**Background**

A small firm equips university and test laboratories with automated benches. Its customers want a seven-axis robot arm that moves samples and small tools between instruments. The seventh axis lets the elbow swing round an instrument while the tool stays still. The arm is bolted to a bench and worked close to people's hands and papers, so loose leads are unwelcome. A small workshop with ordinary machine tools will build and service it.

**Goals**

- Payload 2 kg, gripper included, with its centre near the tool face.
- Reach 794 mm from the shoulder axis to the tool face.
- Travel from upright: at least ±150° on roll axes and ±90° on pitch axes.
- Speeds from base to tool: 120, 120, 150, 150, 180, 180 and 240°/s.
- Every axis holds its pose when power fails.
- No cable outside the arm, except at the back of the base.

**Constraints**

- Volume: 50 arms a year, built in small lots.
- Cost aim: €15,000 an arm for parts, machining and assembly, with no large outlay before the first lot.
- Mass: 25 kg at most, since it is lifted onto the bench by hand.
- Base: within 220 × 220 mm, mating plugs excluded.
- Bench: M8 threads on a 140 mm square, and two 6 mm locating pins 160 mm apart.
- Tools: fitted to ISO 9409-1-31.5-4-M5.
- Supply: the existing control cabinet gives 48 V at 600 W (1,500 W for 5 s), and 24 V for auxiliary circuits.
- Environment: dry indoor laboratory, IP40.

# The design

### What the stretched arm asks of each joint

The worst steady load comes with the arm level. I estimate 12.6 kg of arm beyond the shoulder, centred 0.35 m out. The shoulder then holds 12.6 × 9.81 × 0.35 + 2 × 9.81 × 0.794 = 59 N m. The same sum gives about 23 N m at the elbow and 4 N m at the wrist. J3 and J5 each carry as much as the pitch axis beyond them when that joint is bent sideways.

The reach divides into 323 mm from shoulder to elbow, 322 mm to the wrist and 149 mm to the tool face. Roll and pitch alternate, and the shoulder, elbow and wrist axes meet in points, so the elbow can swing round an instrument while the tool stays still.

### Where the motors and the harness go

The harness must pass J1 to J6 on their axes, or it would be dragged round outside. That settles most of the layout.

| Choice | Taken | Alternative, and why it loses |
|---|---|---|
| Drive of J1 to J6 | Hollow 100:1 strain wave reducer, servo motor of a standard frame beside it, toothed belt | A stock motor on the axis blocks the bore. A hollow frameless motor leaves it free, but needs its own bearings, brake and encoder at six joints, against the cost aim |
| Pitch joint | One cheek; the next link is carried by the reducer's crossed roller bearing | A fork's second plate would cover the open back through which the next link is screwed to the reducer |
| Large housings | Milled from billet | Castings need six sets of patterns for 50 arms a year, and their seats must still be machined |
| J7 | Frameless motor, 16 mm long, on the axis | No cable crosses J7, so the bore can be filled. A stock 50 W motor is 82.5 mm long, over half the distance from wrist to tool face |

In the base, the J1 motor stands 52 mm from its axis. With J1 central, a 60 mm motor would reach 52 + 30 = 82 mm from the centre, beyond the pedestal's 76 mm bore radius. J1 therefore sits 17 mm behind the centre, which puts the motor's outer face at 65 mm and its corners within 70.

### Torque, holding and speed

At the shoulder, the 200 W motor gives 0.64 N m × 2 (belt) × 101 × 0.67 = 86.6 N m, rated at 86. J7 is limited by its motor too: 0.1 × 100 × 0.67 = 6.7 N m. The other joints are rated by their reducers. Holding torque is brake × belt ratio × reducer ratio, with friction ignored.

| Axis | Level load, N m | Rated / peak, N m | Brake holds, N m | Motor at full speed, rpm |
|---|---|---|---|---|
| J1 | 0 | 52 / 107 | 97 | 3,030 |
| J2 | 59 | 86 / 143 | 129 | 4,040 |
| J3, J4 | 23 | 31 / 70 | 53 | 4,130 |
| J5, J6 | 4 | 10 / 36 | 47 | 4,410 |
| J7 | 0, load on axis | 6 / 18 | 10 | 4,000 |

The motors of J1 to J6 are rated at 3,000 rpm and may run to 6,000. Full speed is therefore for moves, not for continuous turning.

Sixteen M4 screws on a 77 mm circle join the upper arm's root to the J2 output. Tightened to 4.5 N m, each pulls about 5,600 N. Friction holds 16 × 5,600 × 0.15 × 0.0385 = 520 N m, against a peak of 143 and the reducer's momentary limit of 369.

### Letting a cable turn 340°

Torsion-rated cable bears ±360°/m. A roll joint of ±170° therefore needs 170/360 = 0.47 m of free cable, more than twice the length of the shoulder link. Power and bus cables lie in a loose coil 53 mm across, which winds up and opens like a clock spring. J1, J3 and J5 have 2⅛ turns inside the collar; pitch joints have 1¼ turns on the belt guard.

The elbow's bus cable is worst: with an estimated 0.347 m free, it twists by 115°/0.347 m = 331°/m on average. Acetal sleeves keep the cables off the fast input shafts.

### Collars that come apart

An arm's collar would hide the screws in the reducer below it. A separate hub is screwed to the output first, and the collar slides over it with 0.02 mm nominal play. Twelve radial M3 screws draw the collar tight, so friction carries the steady load; fast moves and stops call for pins as well. A key pin allows one position only.

The shoulder collar is 106 mm outside and 98 inside. At the J2 stop's estimated 350 N m it bends with 350,000/31,500 = 11 MPa, and about three times that at the edge of a screw hole, against a yield strength of about 275 MPa. Room and stiffness set the walls, not strength.

### Shapes the workshop can cut

| Pieces | Material | Process |
|---|---|---|
| Arms, roots, covers, base plate, brackets, motor plates, board carrier, connector plate, J2 stop block | aluminium 6061-T6 | milled, anodised |
| Pedestal rings and tube, hubs, J7 cartridge and encoder bracket, seal plate | aluminium 6061-T6 | turned, then milled or drilled where needed, anodised |
| Back plates | aluminium 5052-H32 | laser-cut |
| Rotor shaft, tool flange | stainless steel 303 | turned; shaft also ground |
| Nut bars | stainless steel 304 | laser-cut, tapped |
| Stop dog and rings | 42CrMo4 | milled or turned |
| Stop buffers; J2 pads | NBR; TPU | laser-cut; milled |
| Belt guards, motor caps | PA12 | powder-printed |
| Cable sleeves; magnet cup | acetal; brass C360 | turned |
| Drive boards | FR4 | four-layer boards |

Deep pockets have corners of 8.2 mm or more, so a 16 mm cutter rolls round them instead of stopping. Printing suits the hoods because no mould has to be paid for.

Reducers, motors, pulleys, belts, bearings, seals and sockets are bought. The servo motors' tapped flanges and keyed shafts, the reducer pulleys' bores, the J2 reducer's input cover, the tool reducer's output face and the J7 motor's winding are made to order.

### Building it, and getting back in

1. Build the pedestal with J1, then close its rear hatch with the wired connector plate.
2. Lay the J1 stop in its groove, then fit sleeve, hub, coil and shoulder. Add the J2 reducer with its stop, the motor with the belt already looped on, and the guard.
3. Screw on the root, and fit its board, roll reducer and stop ring. Bring the roll motor's bracket in through the back, 6.8 mm low, and lift its belt onto the pulley.
4. Repeat to the wrist. Build the J7 cartridge on the bench, fit it in the wrist, and add the tool reducer, the bracket and the flange.
5. Tie the harness untwisted with the arm upright, test the brakes, set the zeros and close the covers.

Pitch belts are tensioned under their covers. Those of J3 and J5 are tensioned through the open back and locked by the side screws from outside. The J1 belt can be tensioned only with the base plate off. The bench pins put the arm back in place, but the buyer has still to be asked whether lifting it off will do; if not, the pedestal needs an opening at the motor's screws.

### Check against the brief

The model does not yet include two changes called for below: the collar pins and the contact sensing.

| Target | Verdict |
|---|---|
| 2 kg payload | Missed for fast moves, in which a collar could slip. Drive torque is enough for steady holding: 59 of 86 N m at J2, 23 of 31 at J3 and J4. Once the collars are pinned, their grip and fast cycles are to be tested |
| Reach 794 mm | Met: 323 + 322 + 149 |
| Travel | Met: roll ±170° (J7 ±180°) for ±150°, pitch at least ±110° for ±90° |
| Speeds | J1 to J6 within motor limits; duty at full speed to be tested. The J7 winding is ordered to give 0.1 N m up to 4,000 rpm; the motor's 30 W rating alone would assure only 2,865 rpm, or 172°/s. Beside people, the arm must run slower |
| Hold on power failure | Brake torque exceeds the steady load on every axis; the belts and collars in the same load path are to be tested |
| No outside cables | Met; sockets only at the back of the base |
| 25 kg | Estimated 22 to 23.5 kg; to be weighed |
| Base 220 mm square | Met: plate 180; sockets reach 99 mm from the centre |
| Bench and tool interfaces | Met. Four 9 mm holes for M8 lie on a 140 mm square, and four M5 threads on a 31.5 mm circle. The bench pins enter a hole and a slot at least 6.02 mm wide, against 6.012 for a pin of class m6, and the slot takes up 0.5 mm of error in their distance. The flange's rim is 39.965 to 39.99 mm, within 40 h8 |
| 48 V, 600 W | To be tested. Motor ratings add up to 730 W, so the controller must slow long moves on all axes together to stay within 600 W. Peak torque at full speed on every axis would take 1,190/0.67 = 1,780 W, so it must also limit acceleration to stay within 1,500 W. Brakes (2.1 A) and logic (fused at 1 A) run on 24 V; what current the cabinet gives there is to be asked of the buyer |
| IP40 | To be tested. Running seams are 0.5 mm, half the test wire. The depths of seat, hub and collar that set each roll seam are held to ±0.1 mm, so it comes out between 0.2 and 0.8 mm, with 0.2 mm left either way for the reducer's own height. A 1 mm seam at the general ±0.2 mm could reach 1.6 mm and let the wire in |
| €15,000 | Not costed. Standard motor frames, billet housings and printed hoods serve it, and need no moulds or patterns before the first lot. Prices of all parts, and set-up charges for those made to order, have still to be obtained |

Four weak spots remain. At its largest play, the J3 collar holds an estimated 47 N m of tilt by friction, against 41 with the arm level; fast moves and stops load it harder, and it could slip over people's hands. Before release, removable pins through each collar and its hub must carry the hardest stop with a margin, and a load test must prove it. To size them, the tilt that each stop puts on each collar has still to be worked out; the J2 stop alone is estimated at 350 N m. Local cable twist will exceed the average, with little margin, so the first harness must be cycled on the bench. If it fails, the elbow's stops must move in towards the ±90° asked, where the average is 90°/0.347 m = 259°/m. If the drives fail at full speed, the brakes alone may put about 105 N m on J1, close to its 107 peak, and 140 on J2, whose reducer has a peak of 157; these estimates need a test. There is no joint torque sensing, so the arm cannot feel a person in its way, and the need to work close to hands is missed. Before release, it must therefore be given safety-rated contact sensing, whose kind, place and stopping time have still to be worked out. Beside people, the controller will also keep to a speed limit set by measured contact forces. This adds cost, and leaves full speed to benches shut off from hands. Until sensing and limit are proved, the arm runs only on such benches.

design.py (build123d, millimetres) builds the pieces and their assembly, and ends with product, the parts list, where each made piece names the folder of its shop programs. Its other words: bodies: what moves as one, the first standing still; joins: how the copies of a body hold; joints: a tree, each at 0 in the pose drawn; couples: gears, screws, belts and cables; cables: drawn only; order: each copy with the way it comes from, and how far; show: about six seconds of the product at work; stands: false if it is held, hung or bolted down; mounted: what a wall, door or bench holds; yearly: how many are made in a year; spec: the ratings, loads, sizes and flows of such a product; drives: what moves each axis; tools: tool points with their payload; tolerances: datums, sizes and fits that matter, by piece. Part 1 of 3:

FILE: design.py
"""Seven-axis robot arm of milled aluminium: roll and pitch joints in turn, 794 mm reach, 2 kg payload.

Every link is drawn with Z along it and Y along its pitch axis, the belt cover toward -Y.
An arm (shoulder, upper arm, forearm) starts at a roll seam and carries a pitch drive in its cheek.
A root (upper-arm root, forearm root, wrist) starts on a pitch axis and carries a roll drive.
"""

import math
from collections import defaultdict
from functools import cache
from types import SimpleNamespace as Sizes

from build123d import *


# ---- Axes J1 to J7: angle as drawn and travel each way from upright, speed, rated and peak torque
POSE = (-20, -47, 49, -45, -46, -65, 0)
TRAVEL = (170, 110, 170, 115, 170, 110, 180)
SPEED = (120, 120, 150, 150, 180, 180, 240)
TORQUE = ((52, 107), (86, 143), (31, 70), (31, 70), (10, 36), (10, 36), (6, 18))
OVERRUN = 2  # from the end of travel to the stop of J4 and J6; to a roll stop it is 1.5
ROLL_ZERO = Sizes(d=6, out=2, angle=45, long=10, seat=8)  # groove for a gauge pin across each roll seam; out: of its centre, from the skin; seat: in the pedestal top
PITCH_ZERO = Sizes(d=4, inset=7.5, angle=295, deep=6)  # hole for a gauge pin through each root's floor; inset: from the rim of its head
PAYLOAD = 2

# ---- Sizes that all links share
GAP = 0.5  # between links that turn on each other: half the wire of IP40
WALL = 3
FIT, SLIP = 0.04, 0.12  # play of a small and of a large spigot, taken off its diameter
PRESS, BOND = 0.008, 0.02  # grip of a bearing on its ground journal; play of its bonded seat
LEAD = 0.5  # lead-in chamfer
DEEP_R, FINE_R = 8.2, 5.7  # inside corners of deep and of shallow pockets
EDGE_IN, BOSS_R = 5.5, 3.2  # cover screws from the edge, and their bosses
PITCH = {2: 0.4, 2.5: 0.45, 3: 0.5, 4: 0.7, 5: 0.8, 8: 1.25, 12: 1, 16: 1.5}
CLEAR = {2: 2.4, 2.5: 2.9, 3: 3.4, 4: 4.5, 5: 5.5, 8: 9, 12: 12.5, 16: 16.5}
SUNK = 0.3  # countersunk heads below the skin

# ---- Hollow strain wave reducers, 100:1. Diameter and height above the input face, for neck and shaft below it; circle: of the six threads in the shaft's end;
# holes: in the output, their plain length and the thread under it; link_bolt: length of the screws in them; relief: diameter of that in the sleeve's flange
GEAR25 = Sizes(size=25, flange=(110, 10.5), case=(110, 26), out=(90, 43.5), boss=(60, 49.5), neck=(70, 3), shaft=(38, 6), bore=29, cam=61, circle=33.5,
               screw=4, bolts=(102, 12), bolt=35, taps=(77, 16, 16), holes=(15.5, 7), link_bolt=25, dome=64, sleeve=19, relief=42, way=15, teeth=56, belt=(9, 13.5), grams=2100)  # input cover made to order: flush with the bearing, with a pilot
GEAR20 = Sizes(size=20, flange=(95, 10.5), case=(90, 25), out=(75, 39.5), boss=(50, 46.5), neck=(50, 0), shaft=(30, 5), bore=21, cam=49, circle=25.5,
               screw=3, bolts=(84, 12), bolt=35, taps=(62, 16, 16), holes=(13.5, 5), link_bolt=22, dome=55, sleeve=17, relief=38, way=14, teeth=42, belt=(9, 10.5), grams=1380)
GEAR17 = Sizes(size=17, flange=(84, 10), case=(80, 23), out=(64, 36), boss=(45, 44.5), neck=(45, 5.5), shaft=(25, 12), bore=19, cam=41, circle=None,
               screw=3, bolts=(74, 12), bolt=30, taps=(54, 16, 20), holes=(12, 6), link_bolt=20, dome=48, sleeve=17.5, relief=38, way=14.5, teeth=36, belt=(6, 10.5), grams=1000)
GEAR14 = Sizes(size=14, flange=(74, 9), case=(70, 20.5), out=(54, 33), boss=(36, 40.5), neck=(36, 5.5), shaft=(20, 12), bore=14, cam=34, circle=None,
               screw=3, bolts=(64, 8), bolt=30, taps=(44, 8, 12), holes=(11.5, 5), link_bolt=20, dome=38.2, sleeve=13.2, relief=33, way=11.2, teeth=32, belt=(6, 10.5), grams=710)
PAD = 4.5  # of the wall that is screwed to a reducer's output
SLEEVE_FLANGE, SLEEVE_LEAD, SLEEVE_PROUD, DOME_WALL = 1.5, 0.4, 0.2, 2
SLEEVE_RELIEF = 0.5  # over the end of the fast shaft, which is flush with the reducer's boss
PULLEY_WEB, PULLEY_RIM, PULLEY_FLANGE = 4, 2, 0.5
SHAFT_HOLE = Sizes(d=2.5, end=2.5)  # three across the input shaft of sizes 14 and 17: core, and distance from its end
CONE_POINT = Sizes(m=3, length=4, tip=0.75)  # ISO 4027
BELT_PITCH, BELT_BACK, PITCH_LINE = 3, 1.3, 0.38  # HTD 3M
GROOVE = Sizes(deep=1.28, root=0.9, flank=15, tip=0.3)  # HTD 3M: depth, radius at the bottom, flank angle, radius at the tip

# ---- Servo motors with brake and encoder; tapped flanges and short keyed shafts are made to order. key: width and height over the shaft, DIN 6885
FRAME60 = Sizes(side=60, pilot=(50, 3), circle=70, screw=4, shaft=(11, 22), key=(4, 1.5), tail=(54, 28), teeth=28, hub=20, belt=(9, 16.5), room=33, plate=(83, 64, 14), feet=(37, 14), cap=(79, 70, 24, 19.5))
FRAME40 = Sizes(side=40, pilot=(30, 2.5), circle=45, screw=3, shaft=(8, 20), key=(3, 1.2), tail=(35, 20), teeth=22, hub=16, belt=(6, 16), room=23, plate=(61, 42, 4), feet=(26.8, 9), cap=(59, 54, 12, 23))
MOTOR200 = Sizes(watts=200, frame=FRAME60, length=101, torque=0.64, brake=0.64, grams=1170)
MOTOR100 = Sizes(watts=100, frame=FRAME40, length=95, torque=0.32, brake=0.32, grams=640)
MOTOR50 = Sizes(watts=50, frame=FRAME40, length=82.5, torque=0.16, brake=0.32, grams=430)
MOUNT_T, SLIDE = 4, 1  # motor plates, and their travel each way for belt tension
CAP_WALL, CAP_ROUND = 2, 6


def pitch_radius(teeth):
    return teeth * BELT_PITCH / math.tau


def drive(gear, motor, belt):
    """A reducer, its motor and a stock belt, whose length sets the distance between the two."""
    a, b = pitch_radius(gear.teeth), pitch_radius(motor.frame.teeth)
    free = belt - math.pi * (a + b)
    centres = round((free + math.sqrt(free**2 - 8 * (a - b) ** 2)) / 4, 2)
    return Sizes(gear=gear, motor=motor, frame=motor.frame, belt=belt, centres=centres, drop=gear.belt[1] + motor.frame.belt[1], rise=motor.frame.belt[1] - gear.belt[1])


J1, J2, J3 = drive(GEAR20, MOTOR200, 210), drive(GEAR25, MOTOR200, 339), drive(GEAR17, MOTOR100, 168)
J4, J5, J6 = drive(GEAR17, MOTOR100, 282), drive(GEAR14, MOTOR50, 144), drive(GEAR14, MOTOR50, 270)

# ---- Base
PLATE, PLATE_T, PLATE_R, ANCHORS = 180, 10, 8, 140
ANCHOR_BOLT, ANCHOR_WASHER = 25, 1.6  # M8, into the bench
BENCH_PINS = Sizes(d=6.02, deep=7, apart=160, slot=1)  # hole and slot in the underside, which set the base back in its place
PEDESTAL_D, PEDESTAL_BORE, PEDESTAL_TOP, LID_LIP, LID_EDGE = 160, 152, 180.5, 2, 1
RING_D = PEDESTAL_BORE - 0.15  # of what slides into the tube
BASE_OFFSET = 17  # J1 behind the pedestal's centre
ROWS = ((167, 0), (133, 30), (68, 0), (50, 30))  # height and first angle of each row of six screws
RIM = 7  # of the rings inside the pedestal
FOOT = Sizes(bottom=8.5, top=76, bore=120, flange=8, circle=131)
DECK = Sizes(top=138, web=6, window=52, opening=(60, 66, 2))
LID = Sizes(bottom=161, seat=170, skin=4, pocket=((0, 0), 52, 225, 90, 20))
HATCH = Sizes(z=98, window=(72, 44), height=50, thick=5, half=35.5, screws=(31.5, 16))  # at the back; angles of its edge and its screws
SOCKETS = (Sizes(at=(12, 88), thread=16, flange=20, body=13), Sizes(at=(-12, 88), thread=12, flange=16, body=13))  # power and bus
BUTTON = Sizes(at=(-12, 109), thread=12, flange=14, body=18)  # releases the brakes
CARRIER = Sizes(y=12, thick=8.5, feet=25)  # of the J1 board
J1_INPUT = LID.seat - GEAR20.case[1]
DECK_Z = J1_INPUT - J1.drop + MOUNT_T
DOG = Sizes(r=48.5, width=8, deep=8, sweep=24, play=0.2, buffer=(28, 6))  # stop of J1, in its groove between two buffers (sweep, height)

# ---- Arms. head, waist, flank: radius of the round end, least half width, radius of the hollow sides; lug: heights of the roll stop; posts: of the belt guard;
# coil: y and z of the middle of the cables' first turn in the collar
SHOULDER = Sizes(length=194, head=57, waist=52, flank=850, heel=39, inner=13.5, seam=78, cover=20, bevel=23, rows=(7, 59, 114),
                 collar=53, phase=0, neck=(60, 70), ledge=50, box=(40, 32, 126, 28), drive=J2, roll=GEAR20, travel=TRAVEL[1], lug=(0, 3.5), posts=(34, 24), coil=(0, 22))
UPPER_ARM = Sizes(length=177, head=51, waist=48.5, flank=1200, heel=36, inner=12.5, seam=62, cover=23, bevel=17, rows=(5, 55, 104),
                  collar=44.5, phase=0, neck=(43, 55), ledge=51, box=(30, 33, 112, 20), drive=J4, roll=GEAR17, travel=TRAVEL[3], lug=(-0.5, 3.5), posts=(28, 38), coil=(2, 28))
FOREARM = Sizes(length=176, head=46, waist=41.5, flank=700, heel=43, inner=9.5, seam=59, cover=23, bevel=17, rows=(5, 52, 99),
                collar=42, phase=30, neck=(45, 56), ledge=53, box=(30, 28, 113, 20), drive=J6, roll=GEAR14, travel=TRAVEL[5], lug=(1.5, 4.5), posts=(26.5, 33), coil=(0, 28))
COLLAR_WALL, COLLAR_ROWS, NECK_ROUND = 4, (7, 20), 12
HUB_TOP = 25
HUB_PLAY = 0.02  # of a hub in its collar, so little that the radial screws draw the collar tight on it
ROLL_STOP = Sizes(lug=10, tooth=7, gap=0.5)  # sweep of the hub's lug and of the steel tooth that it meets
KEY_PIN = Sizes(d=3, length=6, proud=1.2, hole=2.98, angle=150, slot=(2.5, 9), r=1.25)  # lets a collar on its hub in one position only
WEB, POT_PLAY = 8, 0.6  # the J2 reducer is screwed to a web, at the bottom of a pot in the cheek's inner face
GUARD = Sizes(wall=1.2, room=4, roof=2, post=9, foot=3, saddle=(18, 41))  # round the pitch belts; saddle: its width, and its distance from the pitch axis
REGISTER = 4  # depth of a reducer's spigot seat
HUB_STEP, WINDOW = 1.5, 18.5  # shoulder over the hub; reach of the cable way into the cheek
COVER_RIM, COVER_BLEND, COVER_END, COVER_TOP, COVER_LAND, COVER_SEAT, HEAD_ROOM = 2.5, 10, 7, 2.5, 10, 2, 6
STOP_LUG, STOP_GROOVE = Sizes(width=6, height=6, sweep=10), (7, 6)  # of J4 and J6; the lug crosses the seam and ends 0.5 over the groove's floor
STOP_BLOCK = Sizes(thick=16.5, outer=66, play=0.5, grip=10, bolt=45, sink=8, lug=38, reach=12.5, overrun=1)  # of J2; grip, sink: under and round its screws' heads; lug, reach: sweep and height of the root's lug
BLOCK_DOWEL = Sizes(d=6, length=24, deep=8, r=61, angle=27, holes=(5.98, 6.02))  # ISO 8734; holes: in the shoulder and in the block
STOP_PAD = Sizes(r=50.2, width=8.4, thick=9, tail=3.25, bulb=4.08, keyhole=4, blend=1.25)  # on each end of the block; tail: from its back to the middle of its bulb
SHOULDER_ROOM_R = 17  # corners of the J2 motor's room, inside those of its box

# ---- Roots. end, edge, corner: of the slab; barrel, start: radius and beginning of the round end; seat, wells: of the reducer and its pulley;
# ring: thickness of the stop ring; ties: the ways that power and bus take from the pitch axis
UPPER_ROOT = Sizes(length=145.5, head=56, waist=51.5, flank=500, end=123, back=65, barrel=44.5, start=101, seat=119.5, wells=((58, 103.3), (42, 98.7)),
                   edge=5, corner=6, sides=(77, 23, 57), board=66, ring=2.5, ties=(40, 140), arm=SHOULDER, drive=J3)
FORE_ROOT = Sizes(length=145.5, head=51, waist=47.5, flank=550, end=122, back=55, barrel=42, start=100, seat=122, wells=((50, 101.5),),
                  edge=4, corner=6, sides=(77, 13, 47), board=58, ring=4.5, ties=(35, 145), arm=UPPER_ARM, drive=J5)
WRIST = Sizes(length=122.8, head=46, waist=41.5, flank=600, end=102, back=45, barrel=37.5, start=93, seat=123,
              edge=5, corner=4, sides=(71, 1, 30), board=14, ties=(0, 180), arm=FOREARM, drive=None)
BACK_T = 1.9
ROOM_END, WRIST_ROOM_END, BRAKE_WELL = 112.5, 98, 73.5
BELT_WAY = Sizes(half=24, roof=5, floor=4, drop=6.8)  # a roll belt comes in through the back, lower by drop, and is lifted onto its pulley
CROWN = (38.2, 6)  # on the dome, for the cable tie mounts
STEP = (40, 38, 97)  # on the upper-arm root, over its pulley: width, height, start
BLISTER = Sizes(foot=(21, 68), top=(11, 77), height=25, round=6, edge=3)  # on the wrist, over its brake: half width and start
NOSE_ROUND, NOSE_BLEND, FOOT_BLEND = 5, 4, 2.5  # on the wrist's barrel: round of its end, blend into the slab's end, and with the blister into its front
FACET = 2  # flat across the end of the forearm root's barrel
LEG, WRIST_LEG, LEG_EDGE = 3, 11, 4.5  # of the brackets
NUT_BAR = (8, 4.76)

# ---- Tool roll. Heights along the wrist's axis
GEAR7 = Sizes(flange=(73, 9), out=(56, 17.5), pilot=(52, 3), bolts=(65, 6, 35), taps=(30, 14), sink=1.5, grams=520)  # output recess, threads and pin hole made to order
CARTRIDGE = Sizes(d=56, flange=(72, 3), floor=(96, 99), boss=(27, 88), stator=100, step=117, lead=(5, 18))
STATOR, ROTOR, BEARING, BRAKE, WAVE = (50, 27, 16), (26, 12, 12), (16, 8, 5), (26, 21, 12), (34, 9)
SEAL, O_RING, SEAL_PLATE = (18, 10, 4), (48, 1.5), Sizes(gland=1.2, gap=0.2, shoulder=0.8)  # keep the reducer's grease from motor and brake
SHAFT_END, SHAFT_FLAT, SHAFT_Z, MAGNET = 6, 2.5, (75.5, 129.8), (6, 2.5)
MAGNET_CUP = Sizes(d=8, floor=1, stem=(3, 4))
SENSOR = Sizes(size=(19, 18, 3), board=1.6, y=5, holes=(6, 10), z=68, counter=(15, 6, 5))
SENSOR_PINS = Sizes(d=2.5, length=6, x=7, proud=1.5, holes=(2.48, 2.52), slot=0.4)  # ISO 2338; holes: in the bracket and in the encoder
SENSOR_CUP = Sizes(d=31, hole=9.5, flat=-3.5, grip=4, sink=4.2, notch=(-11, -2.5), lead=4)  # the encoder's bracket; flat: over the wrist's floor; notch, lead: for the brake's lead
BRACE = Sizes(z=64, cut=26.5)  # of the wrist's bracket: its underside, and the reach of the opening for encoder and leads
TOOL = Sizes(d=40, t=12.5, recess=(20, 6), circle=31.5, pin=5, sink=4, grip=5.5, dowel=(10, 4))  # ISO 9409-1-31.5-4-M5; dowel: length, and depth in the reducer
TOOL_Z = WRIST.seat + GEAR7.out[1] - TOOL.sink

# ---- Drive board
BOARD, BOARD_HOLES, BOARD_R, BOARD_LIFT = (72, 44, 1.6), (65, 37), 3, 4
BOARD_SEAT = 3  # from a screw to the edge of its seat
STANDOFF = (4.2, 6)  # M2.5, clinched
HEAT_PAD = (22, 22, 9)  # and its place along the board
PLUGS = {"power out": (30, -10.5), "power in": (30, 10.5), "motor": (30, 0), "bus out": (-32.5, -10.2), "bus in": (-32.5, 0.5), "encoder": (-32.5, 10.6), "brake": (-24, 18)}

# ---- Cable ties. rise: of the cables' middle; reach: from a mount's screw to its tie; deck, crown: radius of that screw, and web: its place; heel: from a cheek's inner face
TIE = Sizes(mount=(9, 15, 2.6), seat=1.3, band=(2.5, 1), loop=(8.3, 4.2), rise=5.2, reach=7, hole=4, deck=(33, 40), crown=15.5, web=(29, 7), heel=22)

# ---- Coils of the power and the bus cable, one at each joint. r: of the pair's middle; rise: a turn; roll, pitch: sweep at those joints;
# lift: of the last turn over a belt guard; lay: length of a turn of the pair round itself in a pitch sleeve; room: height of the pocket in the upper arm's collar
COIL = Sizes(r=26.5, rise=4.5, roll=765, pitch=450, step=45, lift=3, lay=130, room=41)
COIL_LEAD = ((-2.5, -18.8, 90), (2, -8, 45), (11, -2.4, 20), (24.5, 0, 0))  # from the sleeve to the first turn: way past the axis, height, and angle of climb

UP, DOWN = (Align.CENTER, Align.CENTER, Align.MIN), (Align.CENTER, Align.CENTER, Align.MAX)
FLIP = Rot(180, 0, 0)


# ---- Places. The Z of a hole's place points out of the metal


def side(y):
    """The plane across a pitch axis at y, seen from the cover: its x and y are the link's X and Z."""
    return Plane.XZ.offset(-y)


def on_front(y, points):
    return [Location(side(y)) * Pos(*p) for p in points]


def on_back(y, points):
    return [place * FLIP for place in on_front(y, points)]


def on_top(z, points):
    return [Pos(*p, z) for p in points]


def on_bottom(z, points):
    return [Pos(*p, z) * FLIP for p in points]


def circle_of(d, count, first=0, centre=(0, 0)):
    turns = (math.radians(first + 360 * k / count) for k in range(count))
    return [(centre[0] + d / 2 * math.cos(t), centre[1] + d / 2 * math.sin(t)) for t in turns]


def corners(x, y, centre=(0, 0)):
    return [(centre[0] + i * x, centre[1] + j * y) for i, j in ((-1, -1), (1, -1), (1, 1), (-1, 1))]


def radial(r, z, first, count=6):
    return [Rot(0, 0, first + 360 * k / count) * Pos(r, 0, z) * Rot(0, 90, 0) for k in range(count)]


def case_bolts(gear, centre=(0, 0)):
    return circle_of(*gear.bolts, 15 if gear.circle else 0, centre)


def output_bolts(gear):
    """The smaller reducers leave four places free for screws of their own."""
    d, used, places = gear.taps
    return [p for k, p in enumerate(circle_of(d, places)) if used == places or k % (places // 4)]


def output_threads(gear):
    return on_top(gear.out[1] - gear.holes[0], output_bolts(gear))


def motor_bolts(frame, centre=(0, 0)):
    return circle_of(frame.circle, 4, 45, centre)


def collar_screws(arm, r):
    return [place for k, z in enumerate(COLLAR_ROWS) for place in radial(r, z, arm.phase + 30 * k)]


def waist_at(link):
    return math.sqrt((link.head + link.flank) ** 2 - (link.waist + link.flank) ** 2)


def half_width(link, along):
    return link.waist + link.flank - math.sqrt(link.flank**2 - (along - waist_at(link)) ** 2)


def cover_screws(arm):
    return [(0, arm.length + arm.head - EDGE_IN), *((k * (half_width(arm, a) - EDGE_IN), arm.length - a) for a in arm.rows for k in (-1, 1))]


def motor_z(arm):
    return arm.length - arm.drive.centres


def front(root):
    return root.arm.inner - GAP


def input_y(arm):
    return GAP - arm.inner - arm.drive.gear.out[1]


def motor_y(arm):
    return input_y(arm) + arm.drive.rise


def cap_screws(frame, centre=(0, 0)):
    return corners(frame.room + 3.5, frame.feet[1], centre)


def stop_radius(arm):
    return arm.head - 6.5


def stop_track(arm):
    half = arm.travel + OVERRUN + STOP_LUG.sweep / 2
    return (0, arm.length), stop_radius(arm), 90 - half, 2 * half


def roll_zero(r, centre=(0, 0)):
    """Centre of the gauge pin's groove in a collar or barrel of radius r."""
    return circle_of(2 * (r + ROLL_ZERO.out), 1, ROLL_ZERO.angle, centre)


def pitch_zero(arm, centre=(0, 0), way=1):
    """Where the gauge pin crosses a pitch joint; way is -1 seen from the inner face."""
    return circle_of(2 * (arm.head - PITCH_ZERO.inset), 1, way * PITCH_ZERO.angle, centre)


def block_dowels(centre=(0, 0), heel=90):
    return [p for k in (-1, 1) for p in circle_of(2 * BLOCK_DOWEL.r, 1, heel + k * BLOCK_DOWEL.angle, centre)]


def room_end(root):
    return ROOM_END if root.drive else WRIST_ROOM_END


def plate_screws(root):
    """Three round the pitch axis and two at the far end."""
    far = (root.end + room_end(root)) / 2 if root.drive else room_end(root) - EDGE_IN + WALL + 1
    return [*circle_of(2 * (root.head - EDGE_IN), 4)[2:], (root.head - EDGE_IN, 0), *((k * (root.waist - 12 if root.drive else 18), far) for k in (-1, 1))]


def side_screws(root, x=None):
    z, *ys = root.sides
    return [Pos(k * (x or half_width(root, z)), y, z) * Rot(0, 90 * k, 0) for k in (-1, 1) for y in ys]


def board_bolts(centre=(0, 0), lengthwise=False):
    x, y = BOARD_HOLES[::-1] if lengthwise else BOARD_HOLES
    return corners(x / 2, y / 2, centre)


def cover_board_z(arm):
    return arm.heel + 6 + BOARD[0] / 2


def dome_height(gear):
    return gear.boss[1] - gear.out[1] + SLEEVE_FLANGE + 0.1


def tip_radius(teeth):
    return pitch_radius(teeth) - PITCH_LINE


def pulley_span(gear):
    """From the reducer's input face outward: the pulley's back, the start and the end of its teeth."""
    width, middle = gear.belt
    return gear.neck[1] + (0.5 if gear.neck[1] else 1), middle - width / 2 - 0.5, middle + width / 2 + 0.5


def set_screws(gear, r):
    return radial(r, SHAFT_HOLE.end - gear.shaft[1], 0, 3)


def key_pin(arm, r):
    return radial(r, COLLAR_ROWS[0], arm.phase + KEY_PIN.angle, 1)


def guard_screws(arm):
    x, along = arm.posts
    return [(k * x, arm.length - along) for k in (-1, 1)]


def tie_holes(y):
    return [(k * (TIE.loop[0] + TIE.band[1]) / 2, y) for k in (-1, 1)]


def crown_y(root):
    return dome_height(root.arm.drive.gear) - front(root) + DOME_WALL + CROWN[1]


def crown_mounts(root):
    """A mount's place is that of its screw; its tie lies toward +Y."""
    return [on_back(crown_y(root), [(0, 0)])[0] * Rot(0, 0, -90 - angle) * Pos(0, TIE.crown) for angle in root.ties]


def web_mounts(root):
    x, y = TIE.web
    return [Pos(k * x, root.sides[1] + y, roll_motor_z(root)) * FLIP for k in (1, -1)]


def hatch_screws(r):
    angle, z = HATCH.screws
    return [place for k in (-1, 1) for j in (-1, 1) for place in radial(r, HATCH.z + j * z, 90 + k * angle, 1)]


def tool_bolts():
    """In pairs between the tool's threads. The fourth gap has the dowel, so that the flange fits one way."""
    d, apart = GEAR7.taps
    return [p for k in (-1, 1) for p in circle_of(d, 4, k * apart)[1:]]


J1_AXIS = (0, BASE_OFFSET)
J1_MOTOR = (0, BASE_OFFSET - J1.centres)
HATCH_Y = PEDESTAL_D / 2 + HATCH.thick
CARRIER_FEET = [(k * CARRIER.feet, CARRIER.y - CARRIER.thick / 2) for k in (-1, 1)]
DECK_MOUNT = Pos(*J1_AXIS, DECK_Z) * Rot(0, 0, 270 - TIE.deck[1]) * FLIP * Pos(0, TIE.deck[0])
HUB_FACE = {20: J1_INPUT + GEAR20.out[1] - PEDESTAL_TOP - GAP, **{r.drive.gear.size: r.seat + r.drive.gear.out[1] - r.length - GAP for r in (UPPER_ROOT, FORE_ROOT)}}


# ---- Features


def bore(places, d, depth, lead=0.0):
    with Locations(*places):
        Cylinder(d / 2, depth, align=DOWN, mode=Mode.SUBTRACT)
        if lead:
            Cone(d / 2, d / 2 + lead, lead, align=DOWN, mode=Mode.SUBTRACT)


def tap(places, m, depth, through=False, spare=3):
    """A thread, and under a blind one some spare pitches of its drilled hole."""
    bore(places, m, depth)
    if not through:
        bore(places, m - PITCH[m], depth + spare * PITCH[m])


def ream(places, d, depth):
    """A blind pin hole, and the drilled hole under it."""
    bore(places, d, depth)
    bore(places, round(d - 0.2, 1), depth + 0.5)


def sink_d(m):
    return 2.24 * m + 2 * SUNK


def countersink(places, m, depth):
    with BuildPart(mode=Mode.PRIVATE) as cutter:
        revolve(section((0, 1), (sink_d(m) + 2, 1), (CLEAR[m], (CLEAR[m] - sink_d(m)) / 2), (CLEAR[m], -depth), (0, -depth)))
    with Locations(*places):
        add(cutter.part, rotation=(0, 0, 20), mode=Mode.SUBTRACT)


def section(*points):
    """Half the section of a round piece, from (diameter, height) corners."""
    with BuildSketch(Plane.XZ) as s:
        Polygon(*((d / 2, z) for d, z in points), align=None)
    return s.sketch


def outline(link, reach, inset=0.0, z=0.0, way=1):
    """A round head at z and two hollow flanks that run from it as far as reach."""
    middle, r = waist_at(link), link.flank + inset
    share = (link.head - inset) / (link.head + link.flank)
    flank = [(link.waist + link.flank - math.sqrt(r**2 - (a - middle) ** 2), z + way * a) for a in (middle * share, reach / 2, reach)]
    other = [(-x, y) for x, y in flank]
    with BuildSketch() as s:
        with BuildLine():
            ThreePointArc(flank[0], (0, z - way * (link.head - inset)), other[0])
            ThreePointArc(*flank)
            ThreePointArc(*other)
            Line(flank[-1], other[-1])
        make_face()
    return s.sketch


def cheek_outline(arm, inset=0.0, end=0.0):
    return outline(arm, arm.length - arm.heel - end, inset, arm.length, -1)


def milled(pocket, r, inset=0.0):
    """A pocket's sketch with all its inside corners rounded."""
    return Sketch([Face(pocket.faces()[0].outer_wire().offset_2d(-r - inset).offset_2d(r))])


def rounded(width, height, r, centre=(0, 0)):
    with BuildSketch() as s:
        with Locations(centre):
            RectangleRounded(width, height, r)
    return s.sketch


def band(half, z0, z1, r=DEEP_R):
    return rounded(2 * half, z1 - z0, r, (0, (z0 + z1) / 2))


def curved_slot(centre, r, first, sweep, width):
    with BuildSketch() as s:
        with BuildLine():
            CenterArc(centre, r, first, sweep)
            offset(amount=width / 2)
        make_face()
    return s.sketch


def sector(inner, outer, middle, sweep):
    """Part of a ring, with radial ends."""
    with BuildSketch() as s:
        with BuildLine():
            a, b = CenterArc((0, 0), inner, middle - sweep / 2, sweep), CenterArc((0, 0), outer, middle - sweep / 2, sweep)
            Line(a @ 0, b @ 0)
            Line(a @ 1, b @ 1)
        make_face()
    return s.sketch


# ---- Base


def make_base_plate():
    with BuildPart() as plate:
        extrude(rounded(PLATE, PLATE, PLATE_R), amount=PLATE_T)
        chamfer(plate.faces().sort_by(Axis.Z)[-1].edges(), LEAD)
        bore([Pos(0, 0, PLATE_T)], PEDESTAL_BORE, PLATE_T - FOOT.bottom, LEAD)  # pilot of the foot ring
        bore(on_top(PLATE_T, corners(ANCHORS / 2, ANCHORS / 2)), CLEAR[8], PLATE_T)
        countersink(on_bottom(0, circle_of(FOOT.circle, 6) + CARRIER_FEET), 5, PLATE_T)
        ream(on_bottom(0, circle_of(BENCH_PINS.apart, 2)[:1]), BENCH_PINS.d, BENCH_PINS.deep)
        with BuildSketch():
            with Locations(circle_of(BENCH_PINS.apart, 2)[1]):
                SlotCenterToCenter(BENCH_PINS.slot, BENCH_PINS.d)
        extrude(amount=BENCH_PINS.deep, mode=Mode.SUBTRACT)
    return plate.part


def carrier_outline():
    return band(BOARD[0] / 2, FOOT.bottom, HATCH.z + BOARD[1] / 2, 1)


def board_room():
    """Behind the J1 board, between its four seats."""
    return rounded(BOARD_HOLES[0] - 2 * BOARD_SEAT, BOARD[1] + 2 * FINE_R, FINE_R, (0, HATCH.z)) + rounded(BOARD[0] + 2 * FINE_R, BOARD_HOLES[1] - 2 * BOARD_SEAT, FINE_R, (0, HATCH.z))


def make_board_carrier():
    """Holds the J1 board with its plugs and screws toward the hatch, and leads its heat to the base plate."""
    with BuildPart() as carrier:
        extrude(side(CARRIER.y) * carrier_outline(), amount=CARRIER.thick, dir=(0, -1, 0))
        extrude(side(CARRIER.y) * board_room(), amount=BOARD_LIFT, dir=(0, -1, 0), mode=Mode.SUBTRACT)
        tap(on_back(CARRIER.y, board_bolts((0, HATCH.z))), 2.5, 4.2)
        tap(on_bottom(FOOT.bottom, CARRIER_FEET), 5, 10)
    return carrier.part


def make_foot_ring():
    d, inside, shelf = RING_D, PEDESTAL_BORE - 2 * RIM, FOOT.bottom + FOOT.flange
    with BuildPart() as ring:
        revolve(section((FOOT.bore, FOOT.bottom), (d - 2 * LEAD, FOOT.bottom), (d, FOOT.bottom + LEAD), (d, FOOT.top - 2 * LEAD), (d - 4 * LEAD, FOOT.top),
                        (inside, FOOT.top), (inside, shelf), (FOOT.bore, shelf)))
        tap(on_top(shelf, circle_of(FOOT.circle, 6)), 5, FOOT.flange, through=True)
        for z, first in ROWS[2:]:
            tap(radial(d / 2, z, first), 4, RIM + 1, through=True)
    return ring.part


def hatch_window():
    return rounded(*HATCH.window, FINE_R, (0, HATCH.z))


def make_pedestal_tube():
    top = PEDESTAL_TOP - LID_LIP
    with BuildPart() as tube:
        revolve(section((PEDESTAL_BORE + 2 * LEAD, PLATE_T), (PEDESTAL_D, PLATE_T), (PEDESTAL_D, top), (PEDESTAL_BORE + 2 * LEAD, top), (PEDESTAL_BORE, top - LEAD), (PEDESTAL_BORE, PLATE_T + LEAD)))
        countersink([place for z, first in ROWS for place in radial(PEDESTAL_D / 2, z, first)], 4, 6)
        extrude(side(0) * hatch_window(), amount=PEDESTAL_D, dir=(0, 1, 0), mode=Mode.SUBTRACT)
        tap(hatch_screws(PEDESTAL_D / 2), 3, 5, through=True)
    return tube.part


def hatch_outline():
    """Hollow to the tube, with a flat for the sockets and one for each pair of screws."""
    r, slant = PEDESTAL_D / 2, HATCH.screws[0]
    with BuildSketch() as s:
        add(sector(r, HATCH_Y + 2 * HATCH.thick, 90, 2 * HATCH.half))
        with PolarLocations(HATCH_Y, 3, 90 - slant, 3 * slant):
            Rectangle(r, 2 * r, align=(Align.MIN, Align.CENTER), mode=Mode.SUBTRACT)
    return s.sketch


def make_connector_plate():
    """Takes its sockets on the bench, is plugged to the J1 board, and closes the hatch."""
    with BuildPart() as plate:
        extrude(Plane.XY.offset(HATCH.z - HATCH.height / 2) * hatch_outline(), amount=HATCH.height, dir=(0, 0, 1))
        for s in (*SOCKETS, BUTTON):
            tap(on_back(HATCH_Y, [s.at]), s.thread, 2 * HATCH.thick, through=True)
        countersink(hatch_screws(HATCH_Y), 3, HATCH.thick + 1)
    return plate.part


def deck_opening():
    """Round the motor's screws and under the reducer's pulley: belt and cables pass here."""
    width, length, shift = DECK.opening
    with BuildSketch() as s:
        add(rounded(width, length, FINE_R, (0, J1_MOTOR[1] + shift)))
        with Locations(J1_AXIS):
            Circle(DECK.window / 2)
    return s.sketch


def make_motor_deck():
    """The J1 motor's plate hangs under it, where a key reaches its screws once the base plate is off."""
    d, inside, floor = RING_D, PEDESTAL_BORE - 2 * RIM, DECK_Z + DECK.web
    with BuildPart() as deck:
        revolve(section((0, DECK_Z), (d - 2 * LEAD, DECK_Z), (d, DECK_Z + LEAD), (d, DECK.top - LEAD), (d - 2 * LEAD, DECK.top), (inside, DECK.top), (inside, floor), (0, floor)))
        extrude(Plane.XY.offset(DECK_Z) * deck_opening(), amount=DECK.web + 0.5, dir=(0, 0, 1), mode=Mode.SUBTRACT)
        tap(on_bottom(DECK_Z, corners(*FRAME60.feet, J1_MOTOR)), FRAME60.screw, DECK.web, through=True)
        tap([DECK_MOUNT], 3, DECK.web, through=True)
        tap(radial(d / 2, *ROWS[1]), 4, RIM + 1, through=True)
    return deck.part


def dog_groove():
    sweep = DOG.sweep + 2 * DOG.buffer[0]
    return curved_slot((0, 0), DOG.r, 270 - sweep / 2, sweep, DOG.width)


def make_pedestal_top():
    d, lip = RING_D, PEDESTAL_TOP - LID_LIP
    with BuildPart() as lid:
        revolve(section((0, LID.bottom), (d - 2 * LEAD, LID.bottom), (d, LID.bottom + LEAD), (d, lip), (PEDESTAL_D, lip), (PEDESTAL_D, PEDESTAL_TOP - LID_EDGE),
                        (PEDESTAL_D - 2 * LID_EDGE, PEDESTAL_TOP), (0, PEDESTAL_TOP)))
        bore(on_bottom(LID.bottom, [J1_AXIS]), GEAR20.case[0], LID.seat - LID.bottom, LEAD)
        bore(on_top(PEDESTAL_TOP, [J1_AXIS]), GEAR20.out[0] + 2, PEDESTAL_TOP - LID.seat)
        with BuildSketch(Plane.XY.offset(LID.bottom)):  # lightening
            add(curved_slot(*LID.pocket))
        extrude(amount=PEDESTAL_TOP - LID.skin - LID.bottom, dir=(0, 0, 1), mode=Mode.SUBTRACT)
        tap(on_top(PEDESTAL_TOP, case_bolts(GEAR20, J1_AXIS)), 3, PEDESTAL_TOP - LID.seat, through=True)
        extrude(Pos(*J1_AXIS, PEDESTAL_TOP) * dog_groove(), amount=DOG.deep, dir=(0, 0, -1), mode=Mode.SUBTRACT)  # under the collar
        ream(on_top(PEDESTAL_TOP, roll_zero(SHOULDER.collar, J1_AXIS)), ROLL_ZERO.d, ROLL_ZERO.seat)  # behind the collar
        tap(radial(d / 2, *ROWS[0]), 4, RIM + 0.5)
    return lid.part


# ---- Roll joints


def hub_d(arm):
    return 2 * (arm.collar - COLLAR_WALL) - HUB_PLAY


def lug(arm):
    return sector((arm.roll.out[0] + 1) / 2, hub_d(arm) / 2, 90, ROLL_STOP.lug)


def stop_tooth(arm, inner, outer):
    """Outline and top of the tooth that a hub's lug meets, flank on flank."""
    return sector(inner, min(outer, arm.collar - COLLAR_WALL - ROLL_STOP.gap), 270, ROLL_STOP.tooth), arm.lug[1] - ROLL_STOP.gap


DOG_RADII = [DOG.r + k * (DOG.width - DOG.play) / 2 for k in (-1, 1)]
DOG_FLOOR, DOG_TOP = -GAP - DOG.deep, -GAP - ROLL_STOP.gap


def dog_foot():
    return sector(*DOG_RADII, 270, DOG.sweep)


def make_stop_dog():
    """The stop of J1. Its foot slides in the pedestal top's groove against a buffer, 1 under the hub's lug; the hub over its tooth keeps it there."""
    tooth, top = stop_tooth(SHOULDER, *DOG_RADII)
    with BuildPart() as dog:
        extrude(Plane.XY.offset(DOG_FLOOR) * dog_foot(), amount=DOG_TOP - DOG_FLOOR, dir=(0, 0, 1))
        extrude(Plane.XY.offset(DOG_FLOOR) * tooth, amount=top - DOG_FLOOR, dir=(0, 0, 1))
    return dog.part


def buffer_outline():
    with BuildSketch() as s:
        add(dog_groove())
        add(sector(DOG.r - DOG.width, DOG.r + DOG.width, 315 + DOG.sweep / 2, 90), mode=Mode.INTERSECT)
    return s.sketch


def make_stop_buffer():
    """90 Shore A, hemmed in by the groove. It takes the 8 J of the stretched, loaded arm at full speed in about half its length."""
    with BuildPart() as buffer:
        extrude(buffer_outline(), amount=DOG.buffer[1], dir=(0, 0, 1))
    return buffer.part


def stop_ring_sizes(root, arm):
    """Outside and bore; outline and height of the tooth."""
    gear = root.drive.gear
    outside, inside = gear.flange[0] - SLIP, gear.out[0] + 1
    tooth, top = stop_tooth(arm, inside / 2, outside / 2)
    return outside, inside, tooth, root.length + GAP + top - root.seat - gear.case[1]


def stop_ring_turn(gear):
    """The tooth stands between two screws, and the hub's lug opposite it."""
    return Rot(0, 0, 0 if gear.circle else 180 / gear.bolts[1])


def stop_ring(root, arm):
    """The stop of J3 or J5: piloted in the barrel, and clamped on the reducer by all of its screws."""
    gear, (outside, inside, tooth, top) = root.drive.gear, stop_ring_sizes(root, arm)
    with BuildPart() as ring:
        revolve(section((inside, 0), (outside, 0), (outside, root.ring), (inside, root.ring)))
        extrude(stop_ring_turn(gear) * tooth, amount=top, dir=(0, 0, 1))
        countersink(on_top(root.ring + SUNK, case_bolts(gear)), 3, root.ring + SUNK)
    return ring.part


def make_stop_ring_17():
    return stop_ring(UPPER_ROOT, UPPER_ARM)


def make_stop_ring_14():
    return stop_ring(FORE_ROOT, FOREARM)


def hub(arm):
    """Screwed to a reducer's output; the arm's collar slides over it. The lug is the joint's stop."""
    gear, d = arm.roll, hub_d(arm)
    face, (tip, low) = HUB_FACE[gear.size], arm.lug
    roof, skirt, mouth = face + dome_height(gear), gear.out[0] + 1, gear.sleeve
    under = [(skirt, face), (skirt, low)] if face > low else []
    with BuildPart() as part:
        revolve(section((mouth, roof), (gear.boss[0], roof), (gear.boss[0], face + 0.3), (gear.boss[0] + 0.6, face), *under, (d, low), (d, HUB_TOP - 2 * LEAD), (d - 4 * LEAD, HUB_TOP),
                        (d - 2 * RIM, HUB_TOP), (d - 2 * RIM, face + PAD), (gear.dome, face + PAD), (gear.dome, roof + DOME_WALL), (mouth, roof + DOME_WALL)))
        extrude(Pos(0, 0, low) * stop_ring_turn(gear) * lug(arm), amount=low - tip, dir=(0, 0, -1))
        ream(key_pin(arm, d / 2), KEY_PIN.hole, KEY_PIN.length - KEY_PIN.proud)
        bore(on_top(face + PAD, output_bolts(gear)), CLEAR[3], PAD)
        places = collar_screws(arm, d / 2)
        if under:
            tap(places[:6], 3, (d - skirt) / 2 + 0.2, through=True)
        else:
            tap(places[:6], 3, RIM + 0.5)
        tap(places[6:], 3, RIM + 0.2, through=True)
    return part.part


def make_shoulder_hub():
    return hub(SHOULDER)


def make_upper_arm_hub():
    return hub(UPPER_ARM)


def make_forearm_hub():
    return hub(FOREARM)


def cable_sleeve(gear):
    """Lines the reducer's fast shaft and the hole in the link. Its flange is shut in between the two, clear of the shaft's end; an XT30 plug passes its bore."""
    end, seat, inside = -pulley_span(gear)[2] - SLEEVE_PROUD, gear.boss[1], gear.way
    top, flange, neck = seat + SLEEVE_FLANGE, gear.boss[0] - SLIP, gear.sleeve - 0.3
    mouth, flare, relief = top + DOME_WALL + 0.5, inside + 2 * SLEEVE_LEAD, seat + SLEEVE_RELIEF
    with BuildPart() as sleeve:
        revolve(section((flare, end), (gear.sleeve, end), (gear.sleeve, relief), (gear.relief, relief), (gear.relief, seat), (flange, seat), (flange, top), (neck, top), (neck, mouth),
                        (flare, mouth), (inside, mouth - SLEEVE_LEAD), (inside, end + SLEEVE_LEAD)))
    return sleeve.part


def make_sleeve_25():
    return cable_sleeve(GEAR25)


def make_sleeve_20():
    return cable_sleeve(GEAR20)


def make_sleeve_17():
    return cable_sleeve(GEAR17)


def make_sleeve_14():
    return cable_sleeve(GEAR14)


# ---- Arms


def cheek_room(arm, above=None, beside=None):
    """The pocket of a cheek, round the bosses of the cover screws."""
    with BuildSketch() as s:
        add(cheek_outline(arm, WALL, WALL))
        with Locations(*cover_screws(arm)):
            Circle(BOSS_R, mode=Mode.SUBTRACT)
        if above:
            with Locations((0, above)):
                Rectangle(4 * arm.head, 2 * arm.length, align=(Align.CENTER, Align.MIN), mode=Mode.INTERSECT)
        if beside:
            with Locations((0, arm.length)):
                Circle(beside, mode=Mode.SUBTRACT)
    return milled(s.sketch, DEEP_R)


def neck_outline(arm):
    """Collar and motor box as seen along the pitch axis."""
    (low, high), (half, _, top, r) = arm.neck, arm.box
    right = [(arm.collar + 1, 0), (arm.collar + 1, low - (high - low) / (arm.collar - half)), (half, high), (half, top)]
    with BuildSketch() as s:
        Polygon(*right, *((-x, z) for x, z in reversed(right)), align=None)
        fillet(s.vertices().group_by(Axis.Y)[2], DEEP_R)
        fillet(s.vertices().group_by(Axis.Y)[-1], r)
        if arm is SHOULDER:
            fillet(s.vertices().group_by(Axis.Y)[1], NECK_ROUND)
    return s.sketch


def seat_y(arm):
    return input_y(arm) + arm.drive.gear.case[1]


def land_y(arm):
    """The floor round the reducer's pulley: the web in the shoulder, the rim of the reducer's seat in the others."""
    return input_y(arm) - WEB if arm is SHOULDER else seat_y(arm) - REGISTER


POT = GEAR25.case[0] + POT_PLAY


def arm_rooms(arm):
    """Outline and floor of the pockets: the whole cheek, its deeper end, each side of the motor's ledge, and the motor's room in the cheek and in the box."""
    gear, frame, motor = arm.drive.gear, arm.drive.frame, motor_z(arm)
    floor, feet = -arm.inner - WALL, frame.feet[1] + 5
    if arm is SHOULDER:
        ring, corner = STOP_BLOCK.outer + STOP_BLOCK.play + WALL, SHOULDER_ROOM_R
        steps = (cheek_room(arm), land_y(arm)), (cheek_room(arm, beside=POT / 2 + WALL), motor_y(arm))
    else:
        ring, corner = gear.case[0] / 2 + WALL, DEEP_R
        steps = (cheek_room(arm), motor_y(arm)), (cheek_room(arm, motor + feet), land_y(arm))
    return (*steps, (band(arm.waist - EDGE_IN - BOSS_R - 1, motor + feet, arm.length - ring), floor),
            (band(arm.waist - WALL - 0.5, arm.heel + WALL, min(motor - feet, arm.length - arm.rows[2] - 10)), floor),
            *((band(frame.room, motor - frame.room - SLIDE, motor + frame.room + SLIDE, r), y) for r, y in ((DEEP_R, floor), (corner, arm.box[1]))))


def key_slot(arm):
    return Rot(0, 0, arm.phase + KEY_PIN.angle) * rounded(2 * KEY_PIN.slot[0], KEY_PIN.d + FIT, KEY_PIN.r, (arm.collar - COLLAR_WALL, 0))


def zero_groove(arm):
    """On the shoulder it runs out over the ledge, so that the gauge pin comes down from above."""
    return arm.ledge + 1 if arm is SHOULDER else ROLL_ZERO.long


def cable_window(arm):
    """Outline and depth of the way from the collar into the cheek."""
    room = arm.drive.frame.room
    return band(room - 1, -WINDOW - arm.inner, arm.box[1] - 4), motor_z(arm) - room + 5


def coil_room(arm):
    """The collar's inside, less the shelf that carries the heel's cable tie."""
    with BuildSketch() as s:
        Circle(arm.collar - COLLAR_WALL - HUB_STEP)
        with Locations((0, -WINDOW - arm.inner)):
            Rectangle(2 * arm.collar, arm.collar, align=(Align.CENTER, Align.MAX), mode=Mode.SUBTRACT)
        fillet(s.vertices().group_by(Axis.Y)[0], DEEP_R)
    return s.sketch


BLOCK_Y, BLOCK_END = seat_y(SHOULDER), 180 - SHOULDER.travel - STOP_BLOCK.overrun - STOP_BLOCK.lug / 2  # from the heel to a pad's face
BLOCK_FLOOR = BLOCK_Y - STOP_BLOCK.play


def block_fan(more=0.0, heel=90):
    """The fan that the stop block is cut from. Its ends lie a pad's thickness behind the radii on which the lug arrives."""
    outer, apex = STOP_BLOCK.outer + more, (STOP_PAD.thick - more) / math.sin(math.radians(BLOCK_END))
    with BuildSketch() as s:
        Circle(outer)
        Polygon((0, apex), *(p for k in (-1, 1) for p in circle_of(4 * outer, 1, 90 + k * BLOCK_END, (0, apex))), align=None, mode=Mode.INTERSECT)
        fillet([v for v in s.vertices() if abs(v.X) > 1 and v.Y > apex], DEEP_R + more)
        fillet(s.vertices().sort_by(Axis.Y)[0], DEEP_R)
    return Rot(0, 0, heel - 90) * s.sketch


def block_pocket():
    return Pos(0, SHOULDER.length) * block_fan(STOP_BLOCK.play, 270)

def arm_housing(arm):
    """Collar, motor box and cheek in one piece."""
    gear, frame, axis, motor = arm.drive.gear, arm.drive.frame, (0, arm.length), motor_z(arm)
    (_, back, top, _), seat = arm.box, seat_y(arm)
    with BuildPart() as housing:
        Cylinder(arm.collar, top, align=UP)
        with Locations((0, -arm.inner / 2, arm.heel)):  # straight sides where the collar meets the cheek
            Box(2 * arm.collar, arm.inner, top - arm.heel, align=UP)
        extrude(side(0) * neck_outline(arm), amount=2 * arm.collar, both=True, mode=Mode.INTERSECT)
        with Locations((0, back, arm.ledge)):
            Box(4 * arm.collar, arm.collar, top, align=(Align.CENTER, Align.MIN, Align.MIN), mode=Mode.SUBTRACT)
        extrude(side(-arm.inner) * cheek_outline(arm), amount=arm.seam - arm.inner, dir=(0, -1, 0))

        # Room for the drive
        for room, y in arm_rooms(arm):
            extrude(side(y) * room, amount=y + arm.seam, dir=(0, -1, 0), mode=Mode.SUBTRACT)
        if arm is SHOULDER:
            bore(on_back(-arm.inner, [axis]), POT, -arm.inner - input_y(arm))
            bore(on_back(input_y(arm), [axis]), gear.neck[0], WEB, LEAD)
            tap(on_back(input_y(arm), case_bolts(gear, axis)), gear.screw, WEB, through=True)
            extrude(side(-arm.inner) * block_pocket(), amount=-arm.inner - BLOCK_FLOOR, dir=(0, -1, 0), mode=Mode.SUBTRACT)
            ream(on_back(BLOCK_FLOOR, block_dowels(axis, 270)), BLOCK_DOWEL.holes[0], BLOCK_DOWEL.deep)
        else:
            bore(on_front(land_y(arm), [axis]), gear.case[0], REGISTER, LEAD)
            bore(on_back(-arm.inner, [axis]), gear.out[0] + 2, -arm.inner - seat)
            tap(on_back(-arm.inner, case_bolts(gear, axis)), gear.screw, -arm.inner - seat, through=True)
            with BuildSketch(side(-arm.inner)):  # track of the stop lug
                add(curved_slot(*stop_track(arm), STOP_GROOVE[0]))
            extrude(amount=STOP_GROOVE[1], dir=(0, -1, 0), mode=Mode.SUBTRACT)
            ream(on_back(-arm.inner, pitch_zero(arm, axis)), PITCH_ZERO.d, PITCH_ZERO.deep)
        tap(on_front(motor_y(arm), corners(*frame.feet, (0, motor))), frame.screw, 7.5)
        tap(on_front(land_y(arm), guard_screws(arm)), 3, WEB if arm is SHOULDER else 6, through=arm is SHOULDER)
        tap(on_front(-arm.seam, cover_screws(arm)), 3, 7)
        tap(on_back(back, cap_screws(frame, (0, motor))), 3, 7)

        # Seat of the hub and way of the cables
        bore([FLIP], 2 * (arm.collar - COLLAR_WALL), HUB_TOP, LEAD)
        bore([FLIP], 2 * (arm.collar - COLLAR_WALL - HUB_STEP), arm.heel - WALL)
        if arm is UPPER_ARM:  # its heel lies lower than the top of the coil
            extrude(coil_room(arm), amount=COIL.room, dir=(0, 0, 1), mode=Mode.SUBTRACT)
        extrude(*cable_window(arm), mode=Mode.SUBTRACT)
        bore(on_bottom(arm.heel - WALL, tie_holes(-arm.inner - TIE.heel)), TIE.hole, 2 * WALL)
        extrude(key_slot(arm), amount=KEY_PIN.slot[1], mode=Mode.SUBTRACT)
        countersink(collar_screws(arm, arm.collar), 3, COLLAR_WALL + 1)
        ream(on_bottom(0, roll_zero(arm.collar)), ROLL_ZERO.d, zero_groove(arm))  # on the collar's back
    return housing.part


def make_shoulder():
    return arm_housing(SHOULDER)


def make_upper_arm():
    return arm_housing(UPPER_ARM)


def make_forearm():
    return arm_housing(FOREARM)


def stop_block_outline():
    with BuildSketch() as s:
        add(block_fan())
        Circle((GEAR25.out[0] + 1) / 2, mode=Mode.SUBTRACT)
    return s.sketch


def pad_outline(bulb):
    """Its face lies on the X axis, and its tail toward +Y."""
    p, half = STOP_PAD, STOP_PAD.width / 2
    x, share = math.sqrt((bulb / 2 + p.blend) ** 2 - (p.tail - p.blend) ** 2), p.blend / (bulb / 2 + p.blend)
    neck = x * (1 - share), p.thick + p.blend + (p.tail - p.blend) * share
    with BuildSketch() as s:
        with BuildLine():
            Polyline((-x, p.thick), (-half, p.thick), (-half, 0), (half, 0), (half, p.thick), (x, p.thick))
            for k in (-1, 1):
                TangentArc((k * x, p.thick), (k * neck[0], neck[1]), tangent=(-k, 0))
            ThreePointArc(neck, (0, p.thick + p.tail + bulb / 2), (-neck[0], neck[1]))
        make_face()
    return s.sketch


PAD_HEIGHT = STOP_BLOCK.reach - GAP - STOP_BLOCK.play
PAD_PLACES = [Rot(0, 0, 90 + k * BLOCK_END) * Pos(STOP_PAD.r, 0) * Rot(0, 0, 90 + 90 * k) for k in (-1, 1)]
BLOCK_BOLTS = case_bolts(GEAR25)[2:4]


def make_stop_block():
    """The stop of J2. Two dowels in the shoulder take its blow, and two of the reducer's screws hold it down."""
    b = STOP_BLOCK
    with BuildPart() as block:
        extrude(stop_block_outline(), amount=b.thick, dir=(0, 0, 1))
        for place in PAD_PLACES:
            extrude(Pos(0, 0, b.thick) * place * pad_outline(STOP_PAD.keyhole), amount=PAD_HEIGHT, dir=(0, 0, -1), mode=Mode.SUBTRACT)
        bore(on_top(b.thick, BLOCK_BOLTS), CLEAR[GEAR25.screw], b.thick)
        bore(on_top(b.thick, BLOCK_BOLTS), b.sink, b.thick - b.grip)
        bore(on_bottom(0, block_dowels()), BLOCK_DOWEL.holes[1], b.thick, 0.3)
        ream(on_top(b.thick, pitch_zero(SHOULDER, way=-1)), PITCH_ZERO.d, PITCH_ZERO.deep)
    return block.part


def make_stop_pad():
    """70 Shore D. It takes the 8 J of the stretched, loaded arm at full speed, and its fall, in 4 degrees and with about 350 N m."""
    with BuildPart() as pad:
        extrude(pad_outline(STOP_PAD.bulb), amount=PAD_HEIGHT, dir=(0, 0, 1))
    return pad.part


def belt_loop(joint, more):
    """Round both pulleys, at a distance from their tips. The reducer's is at the origin, and the motor's on +Y."""
    a, b = tip_radius(joint.gear.teeth) + more, tip_radius(joint.frame.teeth) + more
    lean = math.asin((a - b) / joint.centres)
    p, q = ((r * math.cos(lean), y + r * math.sin(lean)) for r, y in ((a, 0), (b, joint.centres)))
    with BuildSketch() as s:
        with BuildLine():
            ThreePointArc(p, (0, -a), (-p[0], p[1]))
            ThreePointArc(q, (0, joint.centres + b), (-q[0], q[1]))
            for k in (-1, 1):
                Line((k * p[0], p[1]), (k * q[0], q[1]))
        make_face()
    return s.sketch


def saddle(arm):
    """Where the through cables are tied on a belt guard, beyond their coil: distance from the pitch axis, and height of the roof's inside."""
    return GUARD.saddle[1], -pulley_span(arm.drive.gear)[2] - GUARD.roof


def belt_guard(arm):
    """A hood over belt and pulleys, which keeps all leads and their slack off them. Drawn in place on its reducer."""
    joint, gear, (x, y), (along, roof) = arm.drive, arm.drive.gear, arm.posts, saddle(arm)
    top, rim, land = roof - GUARD.wall, joint.rise - MOUNT_T - joint.frame.screw - 0.5, land_y(arm) - input_y(arm)
    clear, over = (POT / 2 + WALL + 0.5, land - 1.5) if arm is SHOULDER else (gear.flange[0] / 2, -gear.neck[1] - 0.5)
    with BuildPart() as guard:
        extrude(Plane.XY.offset(top) * belt_loop(joint, GUARD.room + GUARD.wall), amount=rim - top, dir=(0, 0, 1))
        bore([Pos(0, 0, rim)], 2 * clear, rim - over)
        with BuildSketch(Plane.XY.offset(top)):
            with Locations((0, y)):
                SlotCenterToCenter(2 * x, GUARD.post)
        extrude(amount=over - top)
        with Locations((-x, y, over), (x, y, over)):
            Cylinder(GUARD.post / 2, land - over, align=UP)
        extrude(Plane.XY.offset(roof) * belt_loop(joint, GUARD.room), amount=rim - roof, dir=(0, 0, 1), mode=Mode.SUBTRACT)
        with Locations((0, along, roof)):
            Box(GUARD.saddle[0], 2 * TIE.hole, 2 * WALL)
        bore(on_top(roof, [(0, 0)]), gear.way + 2, GUARD.wall)
        bore(on_top(roof + WALL, tie_holes(along)), TIE.hole, 2 * WALL)
        bore(on_bottom(top, [(-x, y), (x, y)]), HEAD_ROOM + 0.2, land - GUARD.foot - top)
        bore(on_bottom(top, [(-x, y), (x, y)]), CLEAR[3] + 0.2, land - top)
    return guard.part


def make_shoulder_guard():
    return belt_guard(SHOULDER)


def make_elbow_guard():
    return belt_guard(UPPER_ARM)


def make_forearm_guard():
    return belt_guard(FOREARM)


def cover_slope(arm):
    return (arm.cover - COVER_RIM) / arm.bevel


def cover_skin(arm):
    """A lid with a wide bevel round its head and flanks, and a rounded heel."""
    slope, over = cover_slope(arm), 5
    with BuildPart() as skin:
        extrude(side(-arm.seam - arm.cover) * cheek_outline(arm, -over, -20), amount=arm.cover + 10, dir=(0, 1, 0))
        crown = skin.faces().sort_by(Axis.Y)[0]
        chamfer(crown.edges().filter_by(GeomType.CIRCLE), arm.bevel + over, (arm.bevel + over) * slope, reference=crown)
        fillet(skin.faces().sort_by(Axis.Y)[0].edges().filter_by(GeomType.CIRCLE), COVER_BLEND)
        split(bisect_by=Plane.XY.offset(arm.heel))
        split(bisect_by=side(-arm.seam))
        fillet([e for e in skin.faces().sort_by(Axis.Z)[0].edges() if e.center().Y < -arm.seam - 1], COVER_END)
        extrude(side(1 - arm.seam) * cheek_outline(arm, 0, -1), amount=arm.cover + 2, dir=(0, -1, 0), mode=Mode.INTERSECT)
    return skin.part


def cover_rooms(arm):
    """Outline and depth of each step of the inside. The four corners that the last one leaves are the board's seats."""
    roof, rooms = arm.cover - COVER_TOP, []
    for inset in (COVER_LAND, (COVER_LAND + arm.bevel + 1) / 2, arm.bevel + 1):
        depth = round(min(COVER_RIM + (inset - WALL) * cover_slope(arm), roof - BOARD_LIFT), 1)
        if not rooms or depth > rooms[-1][1]:
            rooms.append((milled(cheek_outline(arm, inset, 5), FINE_R), depth))
    middle, half = cover_board_z(arm), arm.waist - arm.bevel - 1.5
    with BuildSketch() as room:
        add(band(BOARD_HOLES[1] / 2 - BOARD_SEAT, arm.heel + 5.5, middle + BOARD_HOLES[0] / 2 + 20, FINE_R))
        add(band(half, middle - BOARD_HOLES[0] / 2 + BOARD_SEAT, middle + BOARD_HOLES[0] / 2 - BOARD_SEAT, FINE_R))
        add(band(half, middle + BOARD_HOLES[0] / 2 + BOARD_SEAT, arm.length, FINE_R))
        with Locations((0, arm.length)):
            Circle(arm.head - arm.bevel - 1.5)
    return [*rooms, (room.sketch, roof)]


def cover_board_bolts(arm):
    return board_bolts((0, cover_board_z(arm)), lengthwise=True)


def belt_cover(arm):
    """Closes the cheek, and carries the pitch drive's board."""
    with BuildPart() as cover:
        add(cover_skin(arm))
        for room, depth in cover_rooms(arm):
            extrude(side(-arm.seam) * room, amount=depth, dir=(0, -1, 0), mode=Mode.SUBTRACT)
        tap(on_back(-arm.seam - arm.cover + COVER_TOP + BOARD_LIFT, cover_board_bolts(arm)), 2.5, 4.2, spare=2)
        bore(on_back(-arm.seam, cover_screws(arm)), CLEAR[3], COVER_SEAT)
        bore(on_front(-arm.seam - arm.cover, cover_screws(arm)), HEAD_ROOM, arm.cover - COVER_SEAT)
    return cover.part


def make_shoulder_cover():
    return belt_cover(SHOULDER)


def make_elbow_cover():
    return belt_cover(UPPER_ARM)


def make_forearm_cover():
    return belt_cover(FOREARM)


def foot_slots(frame):
    with BuildSketch() as s:
        with Locations(*corners(*frame.feet)):
            SlotCenterToCenter(2 * SLIDE, CLEAR[frame.screw], rotation=90)
    return s.sketch


def motor_plate(frame):
    with BuildPart() as plate:
        extrude(rounded(*frame.plate), amount=MOUNT_T)
        extrude(foot_slots(frame), amount=MOUNT_T, mode=Mode.SUBTRACT)
        bore([FLIP], frame.pilot[0], MOUNT_T, LEAD)
        bore(on_top(MOUNT_T, motor_bolts(frame)), CLEAR[frame.screw], MOUNT_T)
    return plate.part


def make_motor_plate_60():
    return motor_plate(FRAME60)


def make_motor_plate_40():
    return motor_plate(FRAME40)


def motor_cap(frame):
    """Closes the back of a motor box over the encoder."""
    width, height, r, rise = frame.cap
    inside = frame.tail[0] / 2 + SLIDE + 0.5
    with BuildPart() as cap:
        Cylinder(inside + CAP_WALL, rise, align=UP)
        fillet(cap.edges().sort_by(Axis.Z)[-1], CAP_ROUND)
        with BuildSketch():  # flange
            RectangleRounded(width, height, r)
        extrude(amount=CAP_WALL)
        with BuildPart(mode=Mode.SUBTRACT) as hollow:
            Cylinder(inside, rise - CAP_WALL, align=UP)
            fillet(hollow.edges().sort_by(Axis.Z)[-1], CAP_ROUND - CAP_WALL)
        bore(on_top(CAP_WALL, cap_screws(frame)), CLEAR[3], CAP_WALL)
    return cap.part


def make_motor_cap_60():
    return motor_cap(FRAME60)


def make_motor_cap_40():
    return motor_cap(FRAME40)


# ---- Roots


def root_outline(root):
    with BuildSketch() as s:
        add(outline(root, root.end))
        fillet(s.vertices().group_by(Axis.Y)[-1], root.corner)
    return s.sketch


def root_room(root, tabs=False):
    """The pocket of a root: straight beyond the waist, where the bracket stands. Tabs on its floor carry the board."""
    half = root.waist - WALL
    with BuildSketch() as s:
        add(outline(root, waist_at(root), WALL))
        with Locations((0, waist_at(root))):
            Rectangle(2 * half, room_end(root) - waist_at(root), align=(Align.CENTER, Align.MIN))
        with Locations(*plate_screws(root)[: 3 if root.drive else 5]):
            Circle(BOSS_R, mode=Mode.SUBTRACT)
        for x, z in board_bolts((0, root.board)) if tabs else ():
            SlotCenterPoint((x * 2, z), (x, z), 5, mode=Mode.SUBTRACT)
    return milled(s.sketch, DEEP_R, 0.5 * tabs)


def flared(half, start, end, r):
    """A pad that runs from start into the barrel's end face, with the cutter's radius at its roots."""
    with BuildSketch() as s:
        Polygon((-half, start), (half, start), (half, end), (half + 9, end), (half + 9, end + 5), (-half - 9, end + 5), (-half - 9, end), (-half, end), align=None)
        fillet([v for v in s.vertices() if abs(v.X) < half + 1 and v.Y > start + 1], r[1])
        fillet(s.vertices().group_by(Axis.Y)[0], r[0])
    return s.sketch
